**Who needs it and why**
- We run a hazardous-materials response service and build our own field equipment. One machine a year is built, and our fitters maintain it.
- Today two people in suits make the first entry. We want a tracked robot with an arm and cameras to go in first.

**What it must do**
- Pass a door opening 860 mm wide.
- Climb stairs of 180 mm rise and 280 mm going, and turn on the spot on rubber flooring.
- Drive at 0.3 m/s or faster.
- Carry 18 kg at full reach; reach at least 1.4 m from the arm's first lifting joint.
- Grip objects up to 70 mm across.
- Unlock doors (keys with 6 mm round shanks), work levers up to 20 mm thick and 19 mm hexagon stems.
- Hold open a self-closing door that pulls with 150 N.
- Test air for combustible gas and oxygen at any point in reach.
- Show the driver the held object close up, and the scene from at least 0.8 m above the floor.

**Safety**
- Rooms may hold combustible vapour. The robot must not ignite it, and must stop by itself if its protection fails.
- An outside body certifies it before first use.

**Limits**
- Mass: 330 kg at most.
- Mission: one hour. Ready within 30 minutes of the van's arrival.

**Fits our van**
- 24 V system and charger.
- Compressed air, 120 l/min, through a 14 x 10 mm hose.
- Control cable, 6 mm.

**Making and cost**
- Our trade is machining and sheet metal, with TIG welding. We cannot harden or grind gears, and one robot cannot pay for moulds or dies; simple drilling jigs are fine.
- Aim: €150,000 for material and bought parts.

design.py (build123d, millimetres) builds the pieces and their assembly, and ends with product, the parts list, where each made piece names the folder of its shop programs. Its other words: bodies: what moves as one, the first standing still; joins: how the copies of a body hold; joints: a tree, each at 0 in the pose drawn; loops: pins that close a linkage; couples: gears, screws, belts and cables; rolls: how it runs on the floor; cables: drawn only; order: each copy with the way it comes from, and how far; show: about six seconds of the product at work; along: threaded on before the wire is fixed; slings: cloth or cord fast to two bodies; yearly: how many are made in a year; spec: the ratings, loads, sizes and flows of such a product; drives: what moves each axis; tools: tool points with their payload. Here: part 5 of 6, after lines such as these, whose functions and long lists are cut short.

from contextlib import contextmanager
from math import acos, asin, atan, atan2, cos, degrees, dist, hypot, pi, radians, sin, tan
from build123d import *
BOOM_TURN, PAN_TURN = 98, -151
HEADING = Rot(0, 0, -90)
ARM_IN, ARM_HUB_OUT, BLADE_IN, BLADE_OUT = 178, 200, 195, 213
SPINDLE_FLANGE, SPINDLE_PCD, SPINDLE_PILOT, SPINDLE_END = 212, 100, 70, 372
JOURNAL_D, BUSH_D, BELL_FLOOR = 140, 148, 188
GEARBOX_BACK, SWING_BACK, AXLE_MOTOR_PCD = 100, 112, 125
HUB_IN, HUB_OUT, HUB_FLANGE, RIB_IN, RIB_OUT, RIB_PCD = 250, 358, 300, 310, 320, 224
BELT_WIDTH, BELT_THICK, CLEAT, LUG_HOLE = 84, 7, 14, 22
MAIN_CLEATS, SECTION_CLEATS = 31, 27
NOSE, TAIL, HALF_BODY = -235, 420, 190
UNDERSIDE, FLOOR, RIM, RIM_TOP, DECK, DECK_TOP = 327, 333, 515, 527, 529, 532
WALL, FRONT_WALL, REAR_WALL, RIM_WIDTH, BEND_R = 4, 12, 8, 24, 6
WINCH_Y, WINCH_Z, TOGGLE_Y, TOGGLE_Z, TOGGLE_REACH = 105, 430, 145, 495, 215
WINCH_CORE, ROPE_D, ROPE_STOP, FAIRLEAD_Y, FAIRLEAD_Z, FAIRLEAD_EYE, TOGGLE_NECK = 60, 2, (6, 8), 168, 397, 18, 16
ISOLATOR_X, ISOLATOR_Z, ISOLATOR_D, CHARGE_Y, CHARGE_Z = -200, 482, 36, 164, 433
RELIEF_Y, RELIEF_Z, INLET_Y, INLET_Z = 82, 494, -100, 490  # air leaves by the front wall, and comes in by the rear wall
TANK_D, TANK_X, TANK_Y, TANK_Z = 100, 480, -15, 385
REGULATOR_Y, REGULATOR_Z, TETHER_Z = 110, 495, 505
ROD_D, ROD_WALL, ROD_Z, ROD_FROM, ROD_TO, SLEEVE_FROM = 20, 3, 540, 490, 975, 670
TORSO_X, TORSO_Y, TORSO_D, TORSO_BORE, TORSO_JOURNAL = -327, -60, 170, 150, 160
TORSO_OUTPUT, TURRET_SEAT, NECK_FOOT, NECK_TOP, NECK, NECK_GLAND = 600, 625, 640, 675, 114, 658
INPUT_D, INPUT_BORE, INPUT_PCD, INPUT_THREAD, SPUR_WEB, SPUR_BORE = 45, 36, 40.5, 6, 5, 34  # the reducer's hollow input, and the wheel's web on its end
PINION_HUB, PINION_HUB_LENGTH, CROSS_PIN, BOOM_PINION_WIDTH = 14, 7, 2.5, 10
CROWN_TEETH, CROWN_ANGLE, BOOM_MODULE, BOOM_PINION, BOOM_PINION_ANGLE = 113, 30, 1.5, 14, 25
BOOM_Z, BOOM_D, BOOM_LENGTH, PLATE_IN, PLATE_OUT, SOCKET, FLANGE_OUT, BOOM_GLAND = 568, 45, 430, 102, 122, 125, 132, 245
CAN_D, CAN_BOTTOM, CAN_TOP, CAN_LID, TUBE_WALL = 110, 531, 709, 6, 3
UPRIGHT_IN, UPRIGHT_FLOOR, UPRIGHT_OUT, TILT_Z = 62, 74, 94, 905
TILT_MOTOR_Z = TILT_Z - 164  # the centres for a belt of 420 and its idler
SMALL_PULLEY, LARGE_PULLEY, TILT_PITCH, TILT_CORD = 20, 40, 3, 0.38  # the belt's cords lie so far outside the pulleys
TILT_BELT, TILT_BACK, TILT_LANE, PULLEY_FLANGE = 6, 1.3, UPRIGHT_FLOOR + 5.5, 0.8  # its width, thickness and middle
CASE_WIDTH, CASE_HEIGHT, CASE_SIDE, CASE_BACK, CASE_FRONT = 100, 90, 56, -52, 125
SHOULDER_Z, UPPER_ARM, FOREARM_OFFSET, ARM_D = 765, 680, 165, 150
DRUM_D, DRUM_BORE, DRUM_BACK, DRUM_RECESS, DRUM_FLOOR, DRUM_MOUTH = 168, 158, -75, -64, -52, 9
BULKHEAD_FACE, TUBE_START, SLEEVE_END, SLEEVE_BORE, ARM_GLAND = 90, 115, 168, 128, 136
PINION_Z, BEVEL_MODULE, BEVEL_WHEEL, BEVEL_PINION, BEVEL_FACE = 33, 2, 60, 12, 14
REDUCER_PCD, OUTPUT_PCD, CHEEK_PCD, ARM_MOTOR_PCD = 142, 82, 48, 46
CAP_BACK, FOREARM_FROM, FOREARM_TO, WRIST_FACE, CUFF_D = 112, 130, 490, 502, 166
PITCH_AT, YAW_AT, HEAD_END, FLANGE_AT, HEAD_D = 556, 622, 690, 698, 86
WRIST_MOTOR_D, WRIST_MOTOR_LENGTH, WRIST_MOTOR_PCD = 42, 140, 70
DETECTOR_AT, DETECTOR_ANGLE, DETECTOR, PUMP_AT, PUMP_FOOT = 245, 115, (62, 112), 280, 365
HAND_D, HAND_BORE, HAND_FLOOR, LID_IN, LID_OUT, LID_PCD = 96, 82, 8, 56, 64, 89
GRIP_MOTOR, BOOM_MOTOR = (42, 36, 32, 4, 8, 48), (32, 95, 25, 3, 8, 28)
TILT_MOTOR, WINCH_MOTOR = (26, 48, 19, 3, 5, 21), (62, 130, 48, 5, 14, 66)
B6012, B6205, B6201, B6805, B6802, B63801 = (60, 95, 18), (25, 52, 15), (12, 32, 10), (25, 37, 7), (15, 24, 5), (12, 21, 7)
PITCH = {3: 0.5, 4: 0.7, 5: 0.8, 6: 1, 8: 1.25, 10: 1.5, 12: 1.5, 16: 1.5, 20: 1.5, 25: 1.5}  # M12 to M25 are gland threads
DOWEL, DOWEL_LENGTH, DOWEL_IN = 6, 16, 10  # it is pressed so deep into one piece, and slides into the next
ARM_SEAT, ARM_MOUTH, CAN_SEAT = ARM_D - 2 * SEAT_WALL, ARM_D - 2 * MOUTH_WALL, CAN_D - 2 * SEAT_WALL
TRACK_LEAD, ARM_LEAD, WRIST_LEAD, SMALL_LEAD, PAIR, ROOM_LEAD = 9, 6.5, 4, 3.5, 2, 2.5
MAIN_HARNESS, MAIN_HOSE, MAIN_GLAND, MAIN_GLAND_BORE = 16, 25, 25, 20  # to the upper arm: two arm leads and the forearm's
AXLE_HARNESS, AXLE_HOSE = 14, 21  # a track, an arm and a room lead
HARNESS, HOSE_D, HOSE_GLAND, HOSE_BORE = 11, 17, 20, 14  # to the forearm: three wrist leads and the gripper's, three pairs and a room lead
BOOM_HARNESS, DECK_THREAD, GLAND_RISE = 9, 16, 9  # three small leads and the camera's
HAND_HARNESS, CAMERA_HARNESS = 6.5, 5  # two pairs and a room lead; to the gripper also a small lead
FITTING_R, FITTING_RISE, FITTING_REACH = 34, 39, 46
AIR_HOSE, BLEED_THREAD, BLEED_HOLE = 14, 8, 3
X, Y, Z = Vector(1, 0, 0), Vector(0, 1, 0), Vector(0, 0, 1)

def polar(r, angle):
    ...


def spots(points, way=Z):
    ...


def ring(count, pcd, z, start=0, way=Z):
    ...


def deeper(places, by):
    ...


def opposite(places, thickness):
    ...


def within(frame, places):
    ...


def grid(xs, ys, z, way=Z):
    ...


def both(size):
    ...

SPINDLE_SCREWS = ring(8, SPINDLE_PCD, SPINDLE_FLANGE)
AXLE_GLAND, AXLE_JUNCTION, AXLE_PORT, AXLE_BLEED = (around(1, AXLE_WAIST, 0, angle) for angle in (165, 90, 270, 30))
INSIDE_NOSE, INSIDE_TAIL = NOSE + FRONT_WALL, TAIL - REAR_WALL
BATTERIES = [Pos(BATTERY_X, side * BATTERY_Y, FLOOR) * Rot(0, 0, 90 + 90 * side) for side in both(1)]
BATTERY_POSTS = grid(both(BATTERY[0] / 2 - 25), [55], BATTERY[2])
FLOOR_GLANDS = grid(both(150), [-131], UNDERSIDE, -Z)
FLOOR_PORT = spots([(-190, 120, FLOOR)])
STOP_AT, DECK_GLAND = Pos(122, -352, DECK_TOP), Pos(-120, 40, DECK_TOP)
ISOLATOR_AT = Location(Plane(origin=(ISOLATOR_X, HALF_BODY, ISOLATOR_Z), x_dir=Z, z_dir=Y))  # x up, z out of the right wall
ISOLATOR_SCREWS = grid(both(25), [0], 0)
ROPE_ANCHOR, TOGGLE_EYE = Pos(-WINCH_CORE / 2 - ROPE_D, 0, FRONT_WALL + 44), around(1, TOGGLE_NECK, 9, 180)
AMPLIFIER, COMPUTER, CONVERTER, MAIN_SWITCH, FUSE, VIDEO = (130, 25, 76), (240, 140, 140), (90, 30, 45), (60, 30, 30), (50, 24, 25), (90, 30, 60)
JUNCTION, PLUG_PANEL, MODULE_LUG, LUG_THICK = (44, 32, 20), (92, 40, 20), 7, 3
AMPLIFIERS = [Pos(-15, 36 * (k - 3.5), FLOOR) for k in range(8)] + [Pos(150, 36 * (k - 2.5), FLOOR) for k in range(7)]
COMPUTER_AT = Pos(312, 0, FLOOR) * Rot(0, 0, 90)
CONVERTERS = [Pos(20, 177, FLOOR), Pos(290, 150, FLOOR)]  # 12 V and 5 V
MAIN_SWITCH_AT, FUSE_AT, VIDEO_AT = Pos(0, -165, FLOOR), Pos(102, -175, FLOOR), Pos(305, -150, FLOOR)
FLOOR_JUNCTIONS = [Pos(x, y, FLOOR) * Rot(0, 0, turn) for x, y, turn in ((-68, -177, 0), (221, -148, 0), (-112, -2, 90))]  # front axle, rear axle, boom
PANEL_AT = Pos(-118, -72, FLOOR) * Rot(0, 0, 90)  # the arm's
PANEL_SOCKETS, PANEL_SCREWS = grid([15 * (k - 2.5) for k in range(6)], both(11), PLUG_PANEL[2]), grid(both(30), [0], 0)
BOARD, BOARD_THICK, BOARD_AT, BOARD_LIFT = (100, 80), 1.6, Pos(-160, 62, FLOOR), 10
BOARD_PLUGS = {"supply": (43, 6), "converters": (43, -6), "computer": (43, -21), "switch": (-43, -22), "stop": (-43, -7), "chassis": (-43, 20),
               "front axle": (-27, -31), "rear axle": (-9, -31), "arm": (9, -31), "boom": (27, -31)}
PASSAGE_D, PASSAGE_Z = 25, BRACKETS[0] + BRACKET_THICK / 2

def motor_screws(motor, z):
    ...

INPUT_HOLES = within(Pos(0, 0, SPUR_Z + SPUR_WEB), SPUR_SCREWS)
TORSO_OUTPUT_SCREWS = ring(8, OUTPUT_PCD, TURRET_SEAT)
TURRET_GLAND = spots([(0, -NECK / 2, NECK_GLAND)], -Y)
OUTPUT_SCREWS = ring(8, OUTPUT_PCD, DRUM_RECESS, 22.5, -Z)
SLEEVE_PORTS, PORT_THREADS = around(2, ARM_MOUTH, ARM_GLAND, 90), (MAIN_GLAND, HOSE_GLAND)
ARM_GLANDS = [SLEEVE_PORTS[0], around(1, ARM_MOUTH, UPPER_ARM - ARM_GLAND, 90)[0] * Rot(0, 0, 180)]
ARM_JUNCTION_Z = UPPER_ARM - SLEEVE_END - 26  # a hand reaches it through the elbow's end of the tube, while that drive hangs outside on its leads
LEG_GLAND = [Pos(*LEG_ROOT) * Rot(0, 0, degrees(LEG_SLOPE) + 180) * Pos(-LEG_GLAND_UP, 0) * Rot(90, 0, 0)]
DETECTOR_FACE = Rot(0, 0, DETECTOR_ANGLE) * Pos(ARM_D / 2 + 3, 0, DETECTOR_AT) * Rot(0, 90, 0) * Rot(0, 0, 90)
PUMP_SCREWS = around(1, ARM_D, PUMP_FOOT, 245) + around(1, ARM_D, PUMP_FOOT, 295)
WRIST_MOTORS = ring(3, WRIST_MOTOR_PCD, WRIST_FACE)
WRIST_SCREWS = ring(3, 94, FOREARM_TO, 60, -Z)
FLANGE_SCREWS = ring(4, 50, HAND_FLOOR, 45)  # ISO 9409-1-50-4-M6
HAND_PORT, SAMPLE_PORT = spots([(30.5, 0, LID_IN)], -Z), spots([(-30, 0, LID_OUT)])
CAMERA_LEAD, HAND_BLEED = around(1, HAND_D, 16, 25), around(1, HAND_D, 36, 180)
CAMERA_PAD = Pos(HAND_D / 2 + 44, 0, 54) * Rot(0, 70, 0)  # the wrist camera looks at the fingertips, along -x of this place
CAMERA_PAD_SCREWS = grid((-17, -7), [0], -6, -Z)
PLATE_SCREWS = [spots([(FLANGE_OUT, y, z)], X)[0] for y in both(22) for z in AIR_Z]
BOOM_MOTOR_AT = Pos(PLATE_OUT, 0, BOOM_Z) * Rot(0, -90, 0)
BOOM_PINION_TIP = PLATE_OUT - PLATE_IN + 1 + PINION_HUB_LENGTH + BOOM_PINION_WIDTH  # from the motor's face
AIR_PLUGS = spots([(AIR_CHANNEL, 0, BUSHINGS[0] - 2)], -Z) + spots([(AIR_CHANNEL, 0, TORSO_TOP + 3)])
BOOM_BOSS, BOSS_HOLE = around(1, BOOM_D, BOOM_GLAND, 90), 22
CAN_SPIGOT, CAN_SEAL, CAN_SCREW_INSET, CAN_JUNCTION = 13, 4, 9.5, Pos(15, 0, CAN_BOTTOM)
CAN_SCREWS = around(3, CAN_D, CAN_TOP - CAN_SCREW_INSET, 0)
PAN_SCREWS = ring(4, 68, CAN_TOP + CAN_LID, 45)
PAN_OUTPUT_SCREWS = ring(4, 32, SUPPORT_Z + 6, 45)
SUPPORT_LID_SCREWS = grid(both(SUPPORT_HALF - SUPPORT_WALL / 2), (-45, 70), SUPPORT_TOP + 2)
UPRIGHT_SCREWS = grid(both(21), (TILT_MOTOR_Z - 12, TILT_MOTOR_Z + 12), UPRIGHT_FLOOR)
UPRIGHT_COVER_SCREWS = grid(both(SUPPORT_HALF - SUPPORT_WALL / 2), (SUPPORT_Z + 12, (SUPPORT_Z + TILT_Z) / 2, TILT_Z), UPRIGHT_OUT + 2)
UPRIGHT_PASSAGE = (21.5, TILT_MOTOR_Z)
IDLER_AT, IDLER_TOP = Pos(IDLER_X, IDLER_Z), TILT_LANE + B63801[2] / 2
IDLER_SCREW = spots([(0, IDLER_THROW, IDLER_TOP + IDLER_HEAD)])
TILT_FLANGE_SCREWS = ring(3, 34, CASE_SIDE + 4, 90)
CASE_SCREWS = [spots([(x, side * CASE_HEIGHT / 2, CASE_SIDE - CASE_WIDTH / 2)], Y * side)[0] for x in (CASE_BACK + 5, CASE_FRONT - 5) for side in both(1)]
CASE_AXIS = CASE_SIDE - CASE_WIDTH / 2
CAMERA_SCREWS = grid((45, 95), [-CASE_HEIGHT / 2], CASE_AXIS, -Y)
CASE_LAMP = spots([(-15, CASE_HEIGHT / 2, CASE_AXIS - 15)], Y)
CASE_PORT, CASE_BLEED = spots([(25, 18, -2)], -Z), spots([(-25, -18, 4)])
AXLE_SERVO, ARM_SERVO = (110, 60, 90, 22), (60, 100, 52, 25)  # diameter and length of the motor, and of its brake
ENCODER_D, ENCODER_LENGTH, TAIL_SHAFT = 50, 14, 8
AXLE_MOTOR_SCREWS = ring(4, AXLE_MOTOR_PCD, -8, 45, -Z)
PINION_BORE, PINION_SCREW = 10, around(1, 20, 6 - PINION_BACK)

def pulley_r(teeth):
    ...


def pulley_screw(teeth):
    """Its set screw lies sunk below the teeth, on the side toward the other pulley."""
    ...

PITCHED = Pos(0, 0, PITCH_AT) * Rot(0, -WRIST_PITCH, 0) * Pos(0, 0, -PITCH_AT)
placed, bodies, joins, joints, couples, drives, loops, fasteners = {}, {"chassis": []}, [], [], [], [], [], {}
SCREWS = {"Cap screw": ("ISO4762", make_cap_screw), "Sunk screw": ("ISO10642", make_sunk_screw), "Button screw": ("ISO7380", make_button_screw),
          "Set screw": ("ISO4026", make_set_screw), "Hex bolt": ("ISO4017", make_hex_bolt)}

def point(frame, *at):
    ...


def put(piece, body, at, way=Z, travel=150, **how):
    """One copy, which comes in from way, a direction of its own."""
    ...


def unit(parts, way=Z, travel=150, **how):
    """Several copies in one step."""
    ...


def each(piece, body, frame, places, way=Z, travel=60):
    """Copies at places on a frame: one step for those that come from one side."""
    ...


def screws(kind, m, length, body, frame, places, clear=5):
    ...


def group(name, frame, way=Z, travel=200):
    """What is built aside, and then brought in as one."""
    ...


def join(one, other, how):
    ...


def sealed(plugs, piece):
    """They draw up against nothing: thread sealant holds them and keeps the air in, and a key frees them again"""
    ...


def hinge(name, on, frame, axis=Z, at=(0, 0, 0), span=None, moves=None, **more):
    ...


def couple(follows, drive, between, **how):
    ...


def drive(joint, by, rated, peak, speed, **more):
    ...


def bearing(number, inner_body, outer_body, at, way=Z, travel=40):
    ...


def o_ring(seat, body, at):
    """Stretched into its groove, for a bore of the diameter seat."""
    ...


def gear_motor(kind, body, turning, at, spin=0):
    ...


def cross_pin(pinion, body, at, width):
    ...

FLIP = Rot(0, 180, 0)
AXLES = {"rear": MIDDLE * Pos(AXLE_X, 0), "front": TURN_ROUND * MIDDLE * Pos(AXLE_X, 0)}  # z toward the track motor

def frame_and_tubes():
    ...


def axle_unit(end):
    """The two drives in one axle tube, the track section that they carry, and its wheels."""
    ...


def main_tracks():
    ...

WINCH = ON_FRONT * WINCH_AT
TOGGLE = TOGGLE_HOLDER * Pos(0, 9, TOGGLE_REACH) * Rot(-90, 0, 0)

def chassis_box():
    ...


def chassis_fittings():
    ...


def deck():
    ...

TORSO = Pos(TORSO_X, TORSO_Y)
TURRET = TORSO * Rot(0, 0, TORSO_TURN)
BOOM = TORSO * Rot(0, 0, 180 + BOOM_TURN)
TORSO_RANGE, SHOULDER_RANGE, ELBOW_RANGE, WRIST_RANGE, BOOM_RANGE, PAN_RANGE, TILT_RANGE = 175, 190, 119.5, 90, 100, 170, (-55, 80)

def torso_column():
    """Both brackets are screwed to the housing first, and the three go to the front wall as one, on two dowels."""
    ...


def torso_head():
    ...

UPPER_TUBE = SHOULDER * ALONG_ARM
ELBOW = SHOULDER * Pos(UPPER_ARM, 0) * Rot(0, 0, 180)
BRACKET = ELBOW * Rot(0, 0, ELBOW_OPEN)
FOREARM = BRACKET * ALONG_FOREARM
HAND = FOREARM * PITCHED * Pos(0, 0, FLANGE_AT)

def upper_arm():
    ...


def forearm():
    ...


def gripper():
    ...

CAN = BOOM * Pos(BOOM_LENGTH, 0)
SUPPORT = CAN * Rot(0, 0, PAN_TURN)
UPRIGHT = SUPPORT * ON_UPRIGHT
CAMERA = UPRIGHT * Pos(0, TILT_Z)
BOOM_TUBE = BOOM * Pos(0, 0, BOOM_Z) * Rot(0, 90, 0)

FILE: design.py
def boom():
    motor_at = BOOM * BOOM_MOTOR_AT
    hinge("boom", "chassis", TORSO, at=(0, 0, BOOM_Z), span=(-BOOM_RANGE - BOOM_TURN, BOOM_RANGE - BOOM_TURN))
    hinge("boom pinion", "boom", motor_at)
    with group("boom plate", BOOM, X, 60):
        plate = put("Boom plate", "boom", BOOM)
        sealed(screws("Set screw", 4, 4, "boom", BOOM, AIR_PLUGS), plate)
        join(put("Pinion bush", "boom", motor_at, travel=30), plate, "press")
        spin = -(180 + BOOM_TURN) * CROWN_TEETH / BOOM_PINION
        motor = gear_motor("Boom", "boom", "boom pinion", motor_at, spin)
        screws("Sunk screw", 3, 25, "boom", motor_at, motor_screws(BOOM_MOTOR, PLATE_OUT - PLATE_IN))
        pinion_at = motor_at * Pos(0, 0, BOOM_PINION_TIP) * Rot(0, 0, spin) * Rot(180, 0, 0)
        pinion = put("Boom pinion", "boom pinion", pinion_at, -Z, 35)
        cross_pin(pinion, "boom pinion", pinion_at, BOOM_PINION_WIDTH)
    couple("boom pinion", "boom", (pinion, "Toothed ring-1"), ratio=-CROWN_TEETH / BOOM_PINION)
    drive("boom", motor, 43, 54, 15)  # the four O-rings take 18 Nm of it, and the bushings 8

    with group("boom", BOOM, X):
        join(can := put("Pan can", "boom", CAN), put("Can bottom", "boom", CAN, -Z, 20), "weld")
        join(can, put("Boom tube", "boom", BOOM_TUBE, -Z, 40), "weld")
        join(put("Boom flange", "boom", BOOM, -X, 30), "Boom tube-1", "weld")
        join(put("Gland boss", "boom", BOOM_TUBE * BOOM_BOSS[0], travel=20), "Boom tube-1", "weld")
        each("Gland M16", "boom", BOOM_TUBE, deeper(BOOM_BOSS, -4))
        put("Junction block", "boom", CAN * CAN_JUNCTION, travel=200)
        screws("Cap screw", 4, 25, "boom", CAN, deeper([CAN_JUNCTION], -JUNCTION[2]))
        with group("can top", CAN, travel=80):
            put("Can top", "boom", CAN)
            o_ring(CAN_SEAT, "boom", CAN * Pos(0, 0, CAN_TOP - CAN_SEAL))
            actuator = unit([("Pan actuator", "boom", CAN), ("Pan actuator output", "pan", SUPPORT)], -Z, 40)
            screws("Sunk screw", 4, 12, "boom", CAN, PAN_SCREWS)
        screws("Sunk screw", 3, 10, "boom", CAN, CAN_SCREWS)
    for pair in PLATE_SCREWS[:2], PLATE_SCREWS[2:]:
        screws("Cap screw", 6, 40, "boom", BOOM, pair)
    hinge("pan", "boom", CAN, at=(0, 0, CAN_TOP), span=(-PAN_RANGE - PAN_TURN, PAN_RANGE - PAN_TURN))
    drive("pan", actuator, 3, 8, 45)

    put("Support base", "pan", SUPPORT)
    screws("Sunk screw", 4, 12, "pan", SUPPORT, PAN_OUTPUT_SCREWS)
    put("Support lid", "pan", SUPPORT)
    screws("Button screw", 3, 8, "pan", SUPPORT, SUPPORT_LID_SCREWS)
    motor_at = UPRIGHT * Pos(0, TILT_MOTOR_Z, UPRIGHT_IN)
    with group("upright", UPRIGHT, travel=70):
        upright = put("Upright", "pan", UPRIGHT)
        motor = gear_motor("Tilt", "pan", "tilt pulley", motor_at)
        screws("Sunk screw", 3, 16, "pan", motor_at, motor_screws(TILT_MOTOR, UPRIGHT_FLOOR - UPRIGHT_IN))
        for at in Pos(0, 0, UPRIGHT_IN), Pos(0, 0, UPRIGHT_FLOOR) * FLIP:
            join(bearing("F6802", "tilt", "pan", CAMERA * at, -Z)[1], upright, "press")
    screws("Cap screw", 4, 20, "pan", UPRIGHT, UPRIGHT_SCREWS)
    front, back = (CAMERA * Pos(x, 0, CASE_AXIS) * Rot(0, way, 0) for x, way in ((CASE_FRONT, 90), (CASE_BACK, -90)))
    with group("camera", CAMERA, -Z, 50):
        lined = [put(piece, "tilt", CAMERA) for piece in ("Camera case", "Tilt shaft")]
        screws("Sunk screw", 3, 8, "tilt", CAMERA, TILT_FLANGE_SCREWS)
        bush = put("Case bush", "tilt", CAMERA * opposite([Pos(0, 0, CASE_SIDE)], TUBE_WALL)[0], travel=35)
        joins.extend([bush, piece, "press"] for piece in lined)
        each("Camera lamp", "tilt", CAMERA, CASE_LAMP)
        each("Thin nut M8", "tilt", CAMERA, opposite(CASE_LAMP, TUBE_WALL), travel=15)
        put("Main camera", "tilt", CAMERA, X)
        screws("Button screw", 4, 10, "tilt", CAMERA, CAMERA_SCREWS)
        join(put("Case front", "tilt", front, travel=30), put("Camera window", "tilt", front, travel=20), "glue")
        with group("case back", back, travel=60):
            put("Case back", "tilt", back)
            each("Pressure transducer", "tilt", back, CASE_PORT)
            each("Bleed valve", "tilt", back, CASE_BLEED, travel=20)
        screws("Sunk screw", 3, 10, "tilt", CAMERA, CASE_SCREWS)
    pulleys = []
    for piece, body, at, teeth, bore in (("Small pulley", "tilt pulley", UPRIGHT * Pos(0, TILT_MOTOR_Z), SMALL_PULLEY, TILT_MOTOR[4]),
                                         ("Large pulley", "tilt", CAMERA, LARGE_PULLEY, B6802[0])):
        pulleys.append(put(piece, body, at, travel=30))
        screws("Set screw", 4, 4, body, at, deeper(pulley_screw(teeth), pulley_r(teeth) - bore / 2 - 4), 8)
    belt = put("Tilt belt", "pan", UPRIGHT, in_place="wound")  # endless; it goes on together with the pulleys
    idler_at = UPRIGHT * IDLER_AT
    with group("tilt idler", idler_at, travel=30):
        eccentric = put("Idler eccentric", "pan", idler_at)
        join(bearing(63801, "pan", "tilt idler", idler_at * Pos(0, 0, IDLER_TOP - B63801[2]), -Z, 20)[0], eccentric, "press")
    screws("Cap screw", 3, 20, "pan", idler_at, IDLER_SCREW)
    hinge("tilt idler", "pan", idler_at, at=(0, 0, TILT_LANE))
    put("Upright cover", "pan", UPRIGHT, travel=30)
    screws("Button screw", 3, 8, "pan", UPRIGHT, UPRIGHT_COVER_SCREWS)
    hinge("tilt", "pan", CAMERA, at=(0, 0, UPRIGHT_IN), span=TILT_RANGE)
    hinge("tilt pulley", "pan", motor_at)
    couple("tilt pulley", "tilt", pulleys, belt=belt)
    drive("tilt", motor, 2, 3, 45)


frame_and_tubes()
axle_unit("rear")
axle_unit("front")
main_tracks()
chassis_box()
torso_column()
chassis_fittings()
deck()
torso_head()
upper_arm()
forearm()
gripper()
boom()


# The pieces

ALLOY, SHEET, STRONG = "aluminium 6061-T6", "aluminium 5052-H32", "aluminium 7075-T6"
BRIGHT, GREY, DARK, BLACK = "aluminium", "#9a9c98 paint", "#3c3f42 paint", "#151617 paint"
MADE = {  # material and finish, where they are not bright 6061
    **dict.fromkeys(("Floor", "Left wall", "Right wall", "Front wall", "Rear wall", "Rim", "Deck", "Support lid", "Upright cover", "Battery bar", "Battery frame"), (SHEET, BRIGHT)),
    **dict.fromkeys(("Frame plate", "Cross plate", "Axle tube", "Track bell", "Riding arm", "Driven arm", "Cross member", "Outrigger", "Hanger", "Lever tool"), (ALLOY, DARK)),
    **dict.fromkeys(("Camera case", "Case front", "Case back"), (ALLOY, BLACK)),
    **dict.fromkeys(("Wheel drum", "Plain disc", "Drive disc", "End drum", "End disc"), (ALLOY, GREY)),
    **dict.fromkeys(("Spindle", "Crank link", "Outer link", "End axle", "Drive hub", "Tether rod"), (STRONG, BRIGHT)),
    **dict.fromkeys(("Torso wheel", "Torso pinion", "Boom pinion", "Toothed ring"), ("steel C45", "blackened steel")),
    **dict.fromkeys(("Trunnion", "Tilt shaft", "Idler eccentric", "Strut", "Toggle"), ("stainless steel 304", "steel")),
    **dict.fromkeys(("Main skid", "Section skid"), ("HDPE", "black plastic")),  # an antistatic grade, filled with carbon black
    **dict.fromkeys(("Half shaft", "Roller axle"), ("alloy steel 42CrMo4", "blackened steel")),
    "Arm bush": ("acetal (POM)", "#e8e4d8 plastic"),
    "Ring bushing": ("phenolic laminate", "#cdb48a plastic"),
    "Deck gasket": ("foam", "black rubber"),
    "Finger pad": ("rubber FKM", "black rubber"),
    "Rod sleeve": ("acetal (POM)", "black plastic"),
    "Drive nut": ("phosphor bronze", "bronze"),
    "Interlock board": ("FR4", "green plastic"),
}


def threads(places, m, depth, male=False, pitch=None):
    return [{"male": male, "d": m, "pitch": pitch or PITCH[m], "from": point(at), "to": point(at, 0, 0, -depth)} for at in places]


def bought(name, grams, finish="steel", tapped_holes=()):
    return {"bought": name, "grams": grams, "finish": finish, **({"threads": list(tapped_holes)} if tapped_holes else {})}


ENCODER = "absolute multi-turn encoder"  # it counts turns without power, so that each axis knows its place at the start
AXLE_MOTOR = f"brushless servo motor 110 mm 24 V 600 W, 2.2 Nm at 30 A, with spring brake and {ENCODER}"
ARM_MOTOR = f"brushless servo motor 60 mm 24 V 400 W, 1.27 Nm at 20 A, with spring brake and through-bore {ENCODER}"
TRACK_GEARBOX = "planetary gearbox size 115, 100:1, 260 Nm, 416 Nm for a moment, square output socket"
SWING_REDUCER = "cycloidal reducer size 42 with planetary input stage and main bearings, 1000:1, 790 Nm at 1.7 rpm (412 Nm at 15 rpm), 2058 Nm for a moment"
TORSO_REDUCER = "hollow strain wave reducer size 32, 160:1, 178 Nm, 372 Nm peak, with a 142 mm crossed-roller bearing for a tilting moment of 580 Nm (3600 Nm at rest)"
PITCH_REDUCER = "high-torque strain wave reducer size 40 with crossed-roller bearing and input shaft, 160:1, 586 Nm on average, 841 Nm peak"
WRIST = f"three-axis servo wrist with three brushless gear motors 24 V 60 W, brakes and {ENCODER}s, 70 Nm in pitch and yaw and 24 Nm in roll at 3 A"
PAN = f"hollow-shaft brushless servo actuator 80 mm 24 V 20 W, 100:1, 3 Nm at 1 A, with brake and {ENCODER}"
GEAR_MOTORS = {
    "Gripper": (GRIP_MOTOR, f"flat brushless gear motor 42 mm 24 V 30 W, 26:1, 1.1 Nm at 1.6 A, with {ENCODER}, thrust bearing and PTFE-coated M8 lead screw", 200),
    "Boom": (BOOM_MOTOR, f"brushless gear motor 32 mm 24 V 40 W, 246:1, 6 Nm at 1.6 A, with brake and {ENCODER}", 380),
    "Tilt": (TILT_MOTOR, f"brushless gear motor 26 mm 24 V 8 W, 231:1, 1.1 Nm at 0.4 A, with brake and {ENCODER}", 130),
    "Winch": (WINCH_MOTOR, f"brushless gear motor 62 mm 24 V 60 W, 100:1, 12 Nm at 2.5 A, with brake and {ENCODER}", 1700),
}
BELT = f"cleated antistatic rubber track belt {BELT_WIDTH} mm, {{}} pitches of 58.8 at its cords, 2 mm from the inner face"
ORIGIN = [Pos()]
BOUGHT = {
    "Axle motor": bought(AXLE_MOTOR, 1900, BLACK), "Axle rotor": bought(AXLE_MOTOR, 800),
    "Axle brake": bought(AXLE_MOTOR, 600), "Axle encoder": bought(AXLE_MOTOR, 60, "black plastic"),
    "Arm motor": bought(ARM_MOTOR, 1000, BLACK, threads(ring(4, ARM_MOTOR_PCD, 0, 45), 5, 12)),
    "Pitch rotor": bought(ARM_MOTOR, 500), "Torso rotor": bought(ARM_MOTOR, 470),
    "Arm brake": bought(ARM_MOTOR, 300), "Arm encoder": bought(ARM_MOTOR, 60, "black plastic"),
    "Track gearbox": bought(TRACK_GEARBOX, 4400, GREY, threads(deeper(SPINDLE_SCREWS, SPINDLE_FLANGE - BELL_FLOOR), 10, 20)
                            + threads(within(Pos(0, 0, GEARBOX_BACK + 8), AXLE_MOTOR_SCREWS), 8, 16)),
    "Track gearbox output": bought(TRACK_GEARBOX, 650), "Track gearbox input": bought(TRACK_GEARBOX, 250),
    "Swing reducer": bought(SWING_REDUCER, 5600, GREY, threads(within(Pos(0, 0, SWING_BACK + 8), AXLE_MOTOR_SCREWS), 8, 16)),
    "Swing reducer output": bought(SWING_REDUCER, 2700, "steel", threads(deeper(SPINDLE_SCREWS, SPINDLE_FLANGE - ARM_IN), 10, 20)),
    "Swing reducer input": bought(SWING_REDUCER, 150),
    "Torso reducer": bought(TORSO_REDUCER, 3400, GREY), "Torso reducer input": bought(TORSO_REDUCER, 400, "steel", threads(INPUT_HOLES, 3, INPUT_THREAD)),
    "Torso reducer output": bought(TORSO_REDUCER, 1100, "steel", threads(deeper(TORSO_OUTPUT_SCREWS, TURRET_SEAT - TORSO_OUTPUT), 8, 18)),
    "Pitch reducer": bought(PITCH_REDUCER, 2400, GREY),
    "Pitch reducer output": bought(PITCH_REDUCER, 1000, "steel", threads(deeper(OUTPUT_SCREWS, DRUM_FLOOR - DRUM_RECESS), 8, 17)),
    "Pitch reducer input": bought(PITCH_REDUCER, 150, "steel", threads([Pos(0, 0, PINION_Z - 3)], 8, 16)),
    "Bevel wheel": bought("hardened bevel gear, module 2, 60 teeth", 620), "Bevel pinion": bought("hardened bevel pinion, module 2, 12 teeth", 50, "steel", threads(deeper(PINION_SCREW, 0.2), 4, 5.8)),
    **{f"{kind} motor": bought(name, grams, BLACK, threads(motor_screws(size, 0), size[3], 2.5 * size[3])) for kind, (size, name, grams) in GEAR_MOTORS.items()},
    **{f"{kind} motor shaft": bought(name, round(0.006 * size[4] ** 2 * (20 + size[5])), "steel", threads([Pos(0, 0, size[5])], 8, size[5] - 8, True) * (kind == "Gripper")) for kind, (size, name, grams) in GEAR_MOTORS.items()},
    "Pan actuator": bought(PAN, 550, BLACK, threads(deeper(PAN_SCREWS, CAN_LID), 4, 10)),
    "Pan actuator output": bought(PAN, 200, "steel", threads(deeper(PAN_OUTPUT_SCREWS, 6), 4, 10)),
    "Wrist base": bought(WRIST, 750, BRIGHT, threads(deeper(WRIST_SCREWS, WRIST_FACE - FOREARM_TO), 8, 14)),
    "Wrist link": bought(WRIST, 800), "Wrist head": bought(WRIST, 550, BRIGHT), "Wrist motor": bought(WRIST, 850, BLACK),
    "Wrist flange": bought(WRIST, 300, "steel", threads(within(Pos(0, 0, FLANGE_AT - HAND_FLOOR), FLANGE_SCREWS), 6, 7.9)),
    **{piece: {**bought("coated fabric bellows 166 to 86 mm with stiffening rings, 12 folds 17 deep, extends to 350 mm", grams, "black rubber"), "material": "fabric"} for piece, grams in (("Bellows", 210), ("Bellows cuff", 10))},
    "Rear band clamp": {**bought("worm-drive band clamp 170 mm", 34), "flexible": True}, "Front band clamp": {**bought("worm-drive band clamp 90 mm", 20), "flexible": True},
    **{f"{end} belt": {**bought(BELT.format(count), 78 * count, "#2b2e30 rubber"), "material": "rubber NR"}
       for end, count in (("Main", MAIN_CLEATS), ("Front", SECTION_CLEATS), ("Rear", SECTION_CLEATS))},
    "Small pulley": bought("timing pulley 3GT, 20 teeth, with two flanges", 6, BRIGHT, threads(pulley_screw(SMALL_PULLEY), 4, pulley_r(SMALL_PULLEY) - TILT_MOTOR[4] / 2)),
    "Large pulley": bought("timing pulley 3GT, 40 teeth, with two flanges", 21, BRIGHT, threads(pulley_screw(LARGE_PULLEY), 4, pulley_r(LARGE_PULLEY) - B6802[0] / 2)),
    "Case bush": bought("flanged nylon cable bush 11 x 9 x 30", 1.3, "black plastic"), "Sensor sleeve": {**bought("rubber flow cap for a gas sensor of 18 mm", 8, "black rubber"), "material": "rubber FKM"},
    "Tilt belt": {**bought("timing belt 3GT x 420 x 6", 4, "black rubber"), "material": "rubber CR"},
    **{f"Bearing {number} {part} ring": {"bought": f"BEARING {number}"} for number in (6205, 6201, 6805) for part in ("inner", "outer")},
    "Bearing F6802 inner ring": bought("flanged ball bearing F6802-2RS", 3), "Bearing F6802 outer ring": bought("flanged ball bearing F6802-2RS", 5),
    "Bearing 63801 inner ring": bought("ball bearing 63801-2RS", 3), "Bearing 63801 outer ring": bought("ball bearing 63801-2RS", 6),
    "Bearing 6012 inner ring": bought("ball bearing 6012-2RS", 150), "Bearing 6012 outer ring": bought("ball bearing 6012-2RS", 270),
    "Lock nut": bought("self-locking bearing nut KM12, M60x2", 160, "steel", threads([Pos(0, 0, 11)], 60, 11, pitch=2)),
    "Roller bush": bought("wrapped plain bearing bush 20x23x20", 15, "bronze"),
    "Pinion bush": bought("PTFE-lined plain bearing bush 12x14x20", 6, "bronze"),
    **{piece: {"bought": f"ORING {piece.split()[1]}x2", "material": "rubber FKM"} for piece in placed if piece.startswith("O-ring")},
    "Hose gland": bought("conduit gland M25x1.5 for hose 21 x 17 to 25 x 20 mm", 45, "chrome", threads(ORIGIN, MAIN_GLAND, 8, True)),
    "Hose elbow": bought("swivel conduit elbow M20x1.5 for hose 17 x 14 mm", 55, "chrome", threads(ORIGIN, HOSE_GLAND, 8, True)),
    **{f"Blanking plug M{m}": bought(f"blanking plug M{m}x1.5", grams, "brass", threads(ORIGIN, m, 6, True)) for m, grams in zip(PORT_THREADS, (21, 12))},
    "Tether grip": bought("cable gland M16x1.5 with pull grip, for cable 4 to 7 mm", 25, "chrome", threads(ORIGIN, 16, 8, True)),
    "Gland M12": {"bought": "GLAND M12"}, "Gland M16": {"bought": "GLAND M16"}, "Dowel": {"bought": f"ISO2338 {DOWEL}x{DOWEL_LENGTH}"}, "Cross pin": {"bought": "ISO2338 2.5x14"},
    "Large washer": bought("large washer ISO 7093 M10", 12), "Deck spacer": bought("stainless spacer 7x4.3x2", 0.4),
    "Thick washer": bought("hardened washer DIN 6340 M10, 28 x 4", 16), "Washer M8": bought("large washer ISO 7093 M8", 5), "Link pin": {"bought": "ISO2338 5x28"},
    "Thin nut M16": {"bought": "ISO4035 M16x1.5"}, "Thin nut M8": {"bought": "ISO4035 M8"}, "Board spacer": bought("nylon spacer 6x3.2x10", 0.3, "white plastic"),
    "Battery bolt": bought("battery hold-down bolt M6, 180 long", 42, "steel", threads([Pos(0, 0, -150)], 6, 30, True)),
    "Battery": bought("sealed lead-acid battery 12 V 42 Ah", 13500, "#44484c plastic"),
    "Amplifier": bought("brushless servo amplifier 24 V 30 A, 60 A peak, with its own fuse, a current limit and a brake output", 280, "#27507c paint"),
    "Small amplifier": bought("brushless servo amplifier 24 V 3 A, 6 A peak, with its own fuse, a current limit and a brake output", 220, "#27507c paint"),
    "Computer": bought("VME card cage with processor, motion, analogue and tether cards and a watchdog, 5 V 40 W", 4200, BRIGHT),
    "Converter": bought("DC converter 24 V to 5 V or 12 V, 60 W, with remote enable", 200, BLACK),
    "Main switch": bought("solid-state switch 24 V 150 A", 120, "black plastic"), "Main fuse": bought("fuse block with fuses of 125 A, 20 A, 7.5 A and 1 A", 90, "black plastic"),
    "Video switch": bought("video switch and line driver 12 V 3 W", 180, BRIGHT),
    "Junction block": bought("keyed plug block, 80 A a power contact", 50, "black plastic"),
    "Plug panel": bought("panel of 12 keyed sockets at 15 mm pitch, 25 A a power contact", 110, "black plastic"),
    "Tube junction": bought("keyed plug block with a tapped foot, 80 A a power contact", 50, "black plastic", threads(spots([(0, 0, 0)], -Z), 4, 12)),
    "Pressure transducer": bought("differential pressure transducer 0 to 1 kPa (bears 10 kPa), 5 V, with an open high port and a filtered low port M8", 35, "steel", threads(ORIGIN, 8, 6, True)),
    "Stop button": bought("sealed latching mushroom stop button M16 with a lamp 24 V 0.3 W", 25, "#d8261c plastic", threads(ORIGIN, DECK_THREAD, 14, True)),
    "Isolator": bought("sealed battery isolator 24 V 150 A", 130, "black plastic", threads(deeper(ISOLATOR_SCREWS, WALL), 4, 10)),
    "Charge socket": bought("sealed socket 24 V 15 A with two pilot contacts and a screw cap, M20x1.5", 45, "black plastic", threads(ORIGIN, HOSE_GLAND, FRONT_WALL, True)),
    "Relief valve": bought("relief valve M25x1.5 with spark screen, opens at 1.8 kPa, 200 l/min at 2.5 kPa, with two reed contacts that close at 25 l/min", 70, BRIGHT,
                           threads(ORIGIN, MAIN_GLAND, FRONT_WALL, True)),
    "Bleed valve": bought("purge vent valve M8 with spark screen, opens at 700 Pa, 3 mm metering hole, with a reed contact that closes at 6 l/min", 16, "brass",
                          threads(ORIGIN, BLEED_THREAD, 7, True)),
    "Air inlet": bought("hose gland M20x1.5 for air hose 14 x 10 mm", 30, "chrome", threads(ORIGIN, HOSE_GLAND, 8, True)),
    "Air tank": bought("aluminium air bottle 1.5 l 152 bar with valve", 2300, "white paint"),
    "Tank clamp": bought("band clamp 100 mm with foot", 130, "steel", threads(grid([0], both(36), TAIL - TANK_X, -Z), 6, 10)),
    "Regulator": bought("two-stage air regulator 152 bar to 500 Pa, 150 l/min at most, with a hose nipple that meters 100 l/min of shop air past it", 800, BRIGHT, threads(grid(both(14), [0], 0, -Z), 6, 12)),
    "Winch line": bought("steel wire rope 2 mm, 5 m, with a swaged stop", 87), "Rope stop": bought("swaged stop for wire rope 2 mm", 2, "copper"),
    "Fairlead": bought("eye bolt DIN 580 M8", 50, "steel", threads(ORIGIN, 8, 13, True)),
    "Gas detector": bought("combustible gas and oxygen detector 12 V 1 W, with panel seal", 300, "#3f7a2a plastic"),
    "Sample pump": bought("brushless diaphragm pump 12 V 1 W", 70, "black plastic", threads(deeper(PUMP_SCREWS, TUBE_WALL + 0.09), 4, 10)),
    "Hose fitting": bought("barbed hose fitting M5", 2, "brass", threads(ORIGIN, 5, 5, True)),
    "Bulkhead fitting": bought("barbed through-fitting M5", 3, "brass", threads(ORIGIN, 5, 8, True)),
    "Wrist camera": bought("sealed colour camera 12 V 2 W", 70, GREY, threads(deeper(CAMERA_PAD_SCREWS, 6), 3, 8)),
    "Main camera": bought("colour zoom camera 12 V 4 W", 380, "black plastic", threads(deeper(CAMERA_SCREWS, TUBE_WALL), 4, 9)),
    "Camera lamp": bought("sealed lamp 12 V 10 W, M8 stud", 140, "chrome", threads(ORIGIN, 8, 9, True)),
    "Camera window": {**bought("glass disc 60 x 3", 21, "clear"), "material": "glass"},
    "Door key": bought("door key with a round shank", 8, "brass"),
    **{piece: {"bought": f"{SCREWS[kind][0]} M{m}x{length}", "finish": "steel"} for piece, (kind, m, length) in fasteners.items()},
}
pieces = {
    piece: BOUGHT.get(piece) or dict(zip(("material", "finish"), MADE.get(piece, (ALLOY, BRIGHT))), folder=piece.lower().replace(" ", "_"))
    for piece in placed
}
pieces["Spindle"]["threads"] = threads([Pos(0, 0, SPINDLE_END)], 60, SPINDLE_END - HUB_OUT, True, 2)


def copies(piece, shape):
    return [HEADING * at * shape for at in placed[piece]]


def screw_copies(piece):
    kind, m, length = fasteners[piece]
    return copies(piece, SCREWS[kind][1](m, length))


def via(body, frame, *points, bend=4.5):
    """Corners of a cable's way on a frame, each bent to so many diameters."""
    return [(body, (HEADING * frame * Pos(*at)).position, bend) for at in points]


def inside(*points):
    return via("chassis", Pos(), *points)


def cable(d, way, finish="black rubber"):
    places = [place for _, place, _ in way]
    legs = [b - a for a, b in zip(places, places[1:])]
    turns = [0, *(tan(radians(a.get_angle(b)) / 2) for a, b in zip(legs, legs[1:])), 0]
    room = [leg.length / max(turns[k] + turns[k + 1], 1e-6) for k, leg in enumerate(legs)]
    reach = [0, *(turns[k] * min(way[k][2] * d, room[k - 1], room[k]) for k in range(1, len(legs))), 0]
    through = []
    for k, leg in enumerate(legs):
        along = leg.normalized()
        for body, place in (way[k][0], places[k] + along * reach[k]), (way[k + 1][0], places[k + 1] - along * reach[k + 1]):
            if not through or dist(place, through[-1][1]) > 1:
                through.append([body, [round(v, 2) for v in place], [round(v, 4) for v in along]])
    return {"d": d, "finish": finish, "through": through}


def hosed(d, hose, before, outside, after):
    """A harness, and the hose that it runs in from one gland to the next."""
    return [cable(d, before + [(body, at, bend * hose / d) for body, at, bend in outside] + after), cable(hose, outside)]


def socket(size, at, along=0):
    """A place on the row of sockets on a module's top."""
    return point(at, along, 0, size[2] + 8)


def hop(d, start, end, height, *between, finish="black rubber"):
    """A lead in the chassis that rises from one socket and drops to another."""
    return cable(d, inside(start, *((x, y, height) for x, y, *_ in (start, *between, end)), end), finish)


RED, SIGNAL, AIR = "#b3261e rubber", "#77797c rubber", "clear"
BUS_Z = FLOOR + AMPLIFIER[2] + 12

def chassis_cables():
    front, rear, boom_block = (lambda x, y, at=at: point(at, x, y, JUNCTION[2]) for at in FLOOR_JUNCTIONS)
    panel = [point(PANEL_AT * at) for at in PANEL_SOCKETS]  # the even ones lie toward the amplifiers
    fuse, switch, computer, video = (lambda along, size=size, at=at: socket(size, at, along) for size, at in
                                     ((FUSE, FUSE_AT), (MAIN_SWITCH, MAIN_SWITCH_AT), (COMPUTER, COMPUTER_AT), (VIDEO, VIDEO_AT)))
    twelve, five = (lambda along, at=at: socket(CONVERTER, at, along) for at in CONVERTERS)
    board = lambda plug, aside=0: point(BOARD_AT * Pos(0, aside), *BOARD_PLUGS[plug], BOARD_LIFT + BOARD_THICK + 2)
    isolator = lambda up, out=0: point(ISOLATOR_AT, up, 0, -WALL - 28 - out)
    charge = lambda aside, up, out=0: (NOSE + 26 + out, CHARGE_Y + aside, CHARGE_Z + up)
    relief = lambda aside, out=0: (INSIDE_NOSE + out, RELIEF_Y + aside, RELIEF_Z)
    (link_from, plus), (minus, link_to) = ([point(at * post, 0, 0, 4.5) for post in BATTERY_POSTS] for at in BATTERIES)
    out = [
        cable(8, inside(plus, (*fuse(14)[:2], plus[2]), fuse(14)), RED),
        cable(8, inside(link_from, link_to), RED),
        hop(8, fuse(-13), switch(16), 405, finish=RED),
        cable(8, inside(switch(-12), (-12, -165, BUS_Z), (-12, 150, BUS_Z), (150, 150, BUS_Z), (150, -96, BUS_Z)), RED),
        cable(8, inside(minus, (minus[0], 165, minus[2]), (20, 126, 496), (-120, 126, 496), isolator(20, 32), isolator(20))),
        cable(8, inside(isolator(-6), isolator(-6, 30), (120, 165, 476), (120, 110, BUS_Z), (120, -144, BUS_Z), (20, -144, BUS_Z), (20, 132, BUS_Z))),
        cable(4, inside(charge(0, 4), charge(0, 4, 34), (-110, 160, 464), (40, -150, 464), (*fuse(4)[:2], 464), fuse(4)), RED),
        cable(4, inside(charge(3, -3), charge(3, -3, 20), point(ISOLATOR_AT, -30, 11, -20))),
        cable(PAIR, inside(relief(10.5), relief(10.5, 16), (-196, 146, 470), charge(-14, -3, 14), charge(-4, -3, 10), charge(-4, -3)), SIGNAL),
        cable(PAIR, inside(relief(-10.5), relief(-10.5, 16), (-207, 64, 470), (-207, 64, 385), (*board("chassis", -4)[:2], 372), board("chassis", -4)), SIGNAL),
        hop(4, fuse(-1), twelve(14), 452, (72, -110), (72, 110), finish=RED),
        hop(4, twelve(32), five(-32), 404, finish=RED),
        hop(4, five(30), computer(105), 503, finish=RED),
        hop(PAIR, twelve(23), video(-25), 470, (222, 100), (222, -120), finish=RED),
        hop(PAIR, twelve(-32), panel[7], 468, (-75, 40), finish=RED),
        hop(PAIR, twelve(-22), boom_block(17, -11), 472, (-70, 50), finish=RED),
        hop(PAIR, fuse(-6), board("supply"), 488, finish=RED),
        hop(PAIR, board("converters"), twelve(-10), 484, finish=SIGNAL),
        hop(3, computer(-20), board("computer"), 497, finish=SIGNAL),
        hop(PAIR, board("switch"), switch(2), 478, (-150, -110), finish=SIGNAL),
        cable(4, inside(board("stop"), (-203, 55, 484), (-128, -170, 484), (-128, -380, 484), (STOP_AT.position.X, -380, 484), point(STOP_AT, 0, 0, -48), point(STOP_AT, 0, 0, -28)), RED),
        hop(ROOM_LEAD, point(FLOOR_PORT[0], 0, 0, 30), board("chassis", 2), 380, finish=SIGNAL),
        hop(ROOM_LEAD, front(2, 11), board("front axle"), 425, (-170, -90), finish=SIGNAL),
        hop(ROOM_LEAD, rear(-4, -12), board("rear axle"), 493, finish=SIGNAL),
        hop(ROOM_LEAD, panel[11], board("arm"), 385, finish=SIGNAL),
        hop(ROOM_LEAD, boom_block(17, 11), board("boom"), 375, finish=SIGNAL),
        hop(PAIR, panel[1], computer(-50), 501, finish=SIGNAL),
        hop(PAIR, panel[3], video(-8), 482, (222, -150), finish=SIGNAL),
        hop(PAIR, boom_block(8, -11), video(26), 486, (225, -145), finish=SIGNAL),
        hop(4, computer(-100), video(10), 503, finish=SIGNAL),
        cable(5, inside(computer(70), (312, 70, 506), (176, 150, 506), (176, 150, BUS_Z - 1.5), (176, -96, BUS_Z - 1.5)), SIGNAL),
        cable(5, inside(computer(88), (312, 88, 515), (-36, 160, 515), (-36, 160, BUS_Z - 1.5), (-36, -132, BUS_Z - 1.5)), SIGNAL),
    ]
    for number, (d, end, pin, height) in enumerate((  # each amplifier's lead to its socket
        (TRACK_LEAD, -52, front(16, -10), 446), (ARM_LEAD, -30, front(16, 8), 458), (ARM_LEAD, -52, panel[0], 440), (ARM_LEAD, -52, panel[2], 448), (ARM_LEAD, -52, panel[4], 456),
        (WRIST_LEAD, -52, panel[6], 440), (WRIST_LEAD, -52, panel[8], 446), (WRIST_LEAD, -52, panel[10], 452), (TRACK_LEAD, 50, rear(-17, -11), 446), (ARM_LEAD, 50, rear(16, 10), 456),
        (SMALL_LEAD, -52, panel[5], 474), (SMALL_LEAD, -52, boom_block(-17, -11), 462), (SMALL_LEAD, -52, boom_block(-8, -11), 467), (SMALL_LEAD, -52, boom_block(0, -11), 477),
    )):
        out.append(hop(d, socket(AMPLIFIER, AMPLIFIERS[number], end), pin, height))
    out.append(cable(WRIST_LEAD, inside(socket(AMPLIFIER, AMPLIFIERS[14], -52), (98, 126, 442)) + via("chassis", WINCH, (0, -12, -170), (0, -12, -WINCH_MOTOR[1]))))
    top = MAIN_GLAND + GLAND_RISE
    for axle, pin, gland in zip(AXLES.values(), (rear(14, -8), front(-13, -5)), FLOOR_GLANDS[::-1]):
        (x, y, _), port = gland.position, axle * AXLE_GLAND[0]
        turn = point(port, 0, 0, 137)
        out += hosed(AXLE_HARNESS, AXLE_HOSE, inside(pin, (*pin[:2], 404), (x, y, 404)),
                     via("chassis", gland, (0, 0, top), (0, 0, 99)) + inside((turn[0], y, 215), turn) + via("chassis", port, (0, 0, top)),
                     via("chassis", port, (0, 0, -52)) + via("chassis", axle, (0, 62, 0)))
        for side, d in zip(both(1), (ARM_LEAD, TRACK_LEAD)):  # each motor's lead lies once round its motor, so that the drive is plugged in while it is still outside the tube
            coil = [(*polar(74, 90 + 45 * k), side * (52 + 3.5 * k)) for k in range(1, 8)]
            out.append(cable(d, via("chassis", axle, (0, 71, side * JUNCTION[0] / 2), (0, 71, side * 52), *coil, (*polar(59, 85), side * 78), bend=72 / d)))
        out.append(cable(ROOM_LEAD, via("chassis", axle, (JUNCTION[1] / 2, 70, 0), (55, 50, 0), (55, -25, 0), (0, -34, 0), (0, -51.6, 0)), SIGNAL))
        out.append(cable(PAIR, via("chassis", axle * AXLE_BLEED[0], (0, 0, -7), (0, 0, -18)) + via("chassis", axle, (48, 48, 14), (30, 70, 14), (JUNCTION[1] / 2, 70, 14)), SIGNAL))
    return out


def arm_cables():
    far, on_tube, in_forearm, on_hand = UPPER_ARM - ARM_GLAND, (lambda *p: via("shoulder", UPPER_TUBE, *p, bend=3.1)), (lambda *p: via("elbow", FOREARM, *p)), (lambda *p: via("wrist roll", HAND, *p))
    motor_back, top, half, face = TUBE_START + ARM_SERVO[1] + ARM_SERVO[3] + ENCODER_LENGTH, MAIN_GLAND + GLAND_RISE, JUNCTION[0] / 2, ARM_D / 2 - TUBE_WALL - JUNCTION[2]
    loop = (via("torso", TURRET * TURRET_GLAND[0], (0, 0, top), (0, 0, 112)) + via("torso", TURRET, (230, -169, 680))
            + via("shoulder", UPPER_TUBE * ARM_GLANDS[0], (0, 0, 116), (0, 0, top)))
    near_fitting, far_fitting, mouth = UPPER_TUBE * ARM_GLANDS[1], BRACKET * LEG_GLAND[0], (FITTING_REACH, 0, FITTING_RISE)
    arch = (via("shoulder", near_fitting, mouth, (FITTING_REACH + 30, 0, FITTING_RISE)) + via("shoulder", ELBOW, (5, -155, 0), (-110, -105, 0), bend=7)
            + via("elbow", ELBOW, (-155, 10, 0), bend=7) + via("elbow", far_fitting, (FITTING_REACH + 25, 0, FITTING_RISE), mouth))
    grip_back = LID_IN - GRIP_MOTOR[1]

    def wrist(side):
        return in_forearm((0, side, PITCH_AT)) + via("wrist pitch", FOREARM * PITCHED, (0, side, YAW_AT)) + on_hand((0, side, 2))

    def to_torso(side):
        start, y, low = PANEL_AT.position.X - PLUG_PANEL[1] / 2, TORSO_Y + side, FLOOR + PLUG_PANEL[2] / 2
        return inside((start, y, low), (start - 24, y, low), (start - 68, y, PASSAGE_Z)) + via("chassis", TORSO, (62, side, PASSAGE_Z))

    out = [
        cable(ARM_LEAD, to_torso(-8.5) + via("chassis", TORSO, (-5, -52, 400), (-24, -24, 400))),
        *hosed(MAIN_HARNESS, MAIN_HOSE,  # loose cores, which twist with the torso on their way up the guide tube
               to_torso(3.5) + via("chassis", TORSO, (0, 0, PASSAGE_Z), bend=3.1) + via("torso", TURRET, (0, 0, NECK_GLAND), bend=3),
               loop, on_tube((0, 19, ARM_GLAND), (20, 16, 260), (60, 6, 380), (60, 6, ARM_JUNCTION_Z - half))),
        # The forearm's harness and the elbow motor's lead lie in loops, so that they are plugged in while that drive is still outside the tube
        *hosed(HARNESS, HOSE_D, on_tube((face, 8, ARM_JUNCTION_Z + 6), (16, 8, ARM_JUNCTION_Z + 6), (22, -18, 340), (-6, 54, 340), (0, 28, far))
               + via("shoulder", near_fitting, (0, 0, FITTING_RISE), bend=FITTING_R / HARNESS),
               arch, via("elbow", far_fitting, (0, 0, FITTING_RISE), (0, 0, -70), bend=FITTING_R / HARNESS) + in_forearm((60, 4, DETECTOR_AT - half))),
        cable(ARM_LEAD, on_tube((face, -10, ARM_JUNCTION_Z - 14), (28, -22, ARM_JUNCTION_Z - 14), (24, -42, 315), (-PINION_Z, -36, 315), (-PINION_Z, -10, UPPER_ARM - motor_back))),
        cable(ARM_LEAD, on_tube((60, -10, ARM_JUNCTION_Z - half), (60, -10, 330), (-PINION_Z, -6, 285), (-PINION_Z, -6, motor_back))),
        cable(3, in_forearm((face, 6, DETECTOR_AT), (20, 6, DETECTOR_AT)) + via("elbow", FOREARM * DETECTOR_FACE, (0, -10, -58), (0, -10, -40)), SIGNAL),
        *(cable(2, in_forearm((face, -6, DETECTOR_AT + x), (x, -30, PUMP_AT - 31 + x), (x, -56, PUMP_AT - 31 + x), (x, -56, PUMP_AT - 8)), colour)
          for x, colour in ((6, RED), (2, "black rubber"))),
        cable(HAND_HARNESS, in_forearm((face, 0, DETECTOR_AT + 12), (20, -3, 285), (12, -3, 348), (0, -3, 380)) + wrist(-3) + on_hand((0, -3, grip_back))),
        cable(ROOM_LEAD, on_hand((10, 0, grip_back), (10, 0, 11), (30.5, 0, 11), (30.5, 0, LID_IN - 30)), SIGNAL),
        cable(PAIR, via("wrist roll", HAND * HAND_BLEED[0], (0, 0, -7), (0, 0, -13)) + on_hand((-28, -18, 28), (-24, -22, 11), (-10, -10, 11), (-10, -10, grip_back)), SIGNAL),
        cable(3, on_hand((*polar(14, 60), grip_back), (*polar(24, 25), 14)) + via("wrist roll", HAND * CAMERA_LEAD[0], (0, 0, -14), (0, 0, 16))
              + via("wrist roll", HAND * CAMERA_PAD, (10, 34, 10), (10, 13, 10))),
        cable(4, via("left finger", placed["Hose fitting"][0], (0, 0, 9), (0, 0, 44)) + via("wrist roll", HAND * SAMPLE_PORT[0], (0, 0, 40), (0, 0, 9)), AIR),
        cable(4, in_forearm((0, -46, PUMP_AT + 48), (0, -46, PUMP_AT + 66), (0, 4, PUMP_AT + 66)) + wrist(4) + on_hand((0, 4, 14), (-30, 0, 14), (-30, 0, LID_OUT - 14)), AIR),
        cable(4, in_forearm((-6, -42, PUMP_AT)) + via("elbow", FOREARM * DETECTOR_FACE, (0, 25, -90), (0, 25, -58)), AIR),
    ]
    for k, motor in enumerate(WRIST_MOTORS):
        x, y, _ = motor.position
        out.append(cable(WRIST_LEAD, in_forearm((62, (0, 8, -8)[k], DETECTOR_AT + half), (54, (0, 14, -14)[k], 312), (x, y, 336), (x, y, WRIST_FACE - WRIST_MOTOR_LENGTH))))
    return out


def boom_cables():
    x, y, _ = DECK_GLAND.position
    loop = Pos(x, y, DECK_TOP) * Rot(0, 0, 5)  # the slack for the boom's swing stands in a coil on the deck
    top, width, side = 84, 105, UPRIGHT_PASSAGE[0]
    in_can, on_support, in_case = (lambda *p: via("boom", CAN, *p)), (lambda *p: via("pan", UPRIGHT, *p)), (lambda *p: via("tilt", CAMERA, *p))
    block, edge, lane = CAN_BOTTOM + JUNCTION[2], CAN_JUNCTION.position.X - JUNCTION[0] / 2, UPRIGHT_OUT - 2.7
    return [
        cable(BOOM_HARNESS, via("chassis", FLOOR_JUNCTIONS[2], (-8, 8, JUNCTION[2]), (-8, 8, 70)) + inside((x, y, 480))
              + via("chassis", loop, (0, 0, top), (width, 0, top), (width, -10, 5), (0, -20, 5), (0, -10, top), (width, -10, top), (width, -20, 5),
                    (20, -32, 5), (-20, -32, 60), (-70, -130, 50), bend=5)
              + via("boom", BOOM_TUBE * BOOM_BOSS[0], (0, 0, 80), (0, 0, -32), bend=3.1) + in_can((-48, 0, BOOM_Z), (edge, 0, block - 6))),
        cable(SMALL_LEAD, in_can((edge, -10, block - 4), (-45, -9, BOOM_Z - 9)) + via("boom", BOOM, (PLATE_OUT + BOOM_MOTOR[1], -9, BOOM_Z - 9))),
        cable(SMALL_LEAD, in_can((28, 6, block), (28, 6, CAN_TOP - 55))),
        cable(SMALL_LEAD, in_can((28, -6, block), (28, -6, 590), (0, -3, 630), (0, -3, CAN_TOP)) + on_support((0, TILT_MOTOR_Z - 3, 3), (0, TILT_MOTOR_Z, UPRIGHT_IN - TILT_MOTOR[1]))),
        cable(CAMERA_HARNESS, in_can((20, 8, block), (20, 8, 590), (0, 3, 630), (0, 3, CAN_TOP))
              + via("pan", UPRIGHT, (0, TILT_MOTOR_Z, -3), (side, TILT_MOTOR_Z, 12), (side, TILT_MOTOR_Z, lane), (side, TILT_Z - 50, lane), (0, TILT_Z, lane), bend=3.02)
              + in_case((0, 0, CASE_AXIS), (25, 0, CASE_AXIS)), SIGNAL),
        cable(3, in_case((25, 14, CASE_AXIS - 15), (-15, 14, CASE_AXIS - 15), (-15, CASE_HEIGHT / 2 - 9, CASE_AXIS - 15)), RED),
        *(cable(d, in_case((25, y, CASE_AXIS + z), (CASE_BACK + end, y, CASE_AXIS + z)), SIGNAL) for d, y, z, end in ((ROOM_LEAD, 18, 25, 32), (PAIR, -18, -25, 3))),
    ]


def outer_cables():
    regulator, valve = TAIL + 68, TANK_Y + 182
    return [
        cable(6, inside(socket(COMPUTER, COMPUTER_AT), (312, 0, TETHER_Z), (TAIL + 35, 0, TETHER_Z), (ROD_FROM - 12, 0, ROD_Z), (ROD_TO + 25, 0, ROD_Z))),  # the tether, as far as its grip
        cable(6, inside((TANK_X, valve, TANK_Z + 13), (TANK_X + 4, valve, REGULATOR_Z - 43), (regulator, REGULATOR_Y + 9, REGULATOR_Z - 43)), "steel"),
        cable(AIR_HOSE, inside((regulator + 39, REGULATOR_Y - 39, REGULATOR_Z), (570, 28, REGULATOR_Z), (570, INLET_Y, INLET_Z), (TAIL, INLET_Y, INLET_Z))),  # purge air
        cable(ROPE_D, inside((NOSE - FAIRLEAD_EYE, WINCH_Y, FAIRLEAD_Z), (NOSE - FAIRLEAD_EYE - 5, FAIRLEAD_Y + 8, FAIRLEAD_Z), (NOSE - 48, FAIRLEAD_Y + 8, FAIRLEAD_Z))
              + via("chassis", TOGGLE * TOGGLE_EYE[0], (0, 0, 25), (0, 0, -TOGGLE_NECK)), "steel"),
    ]
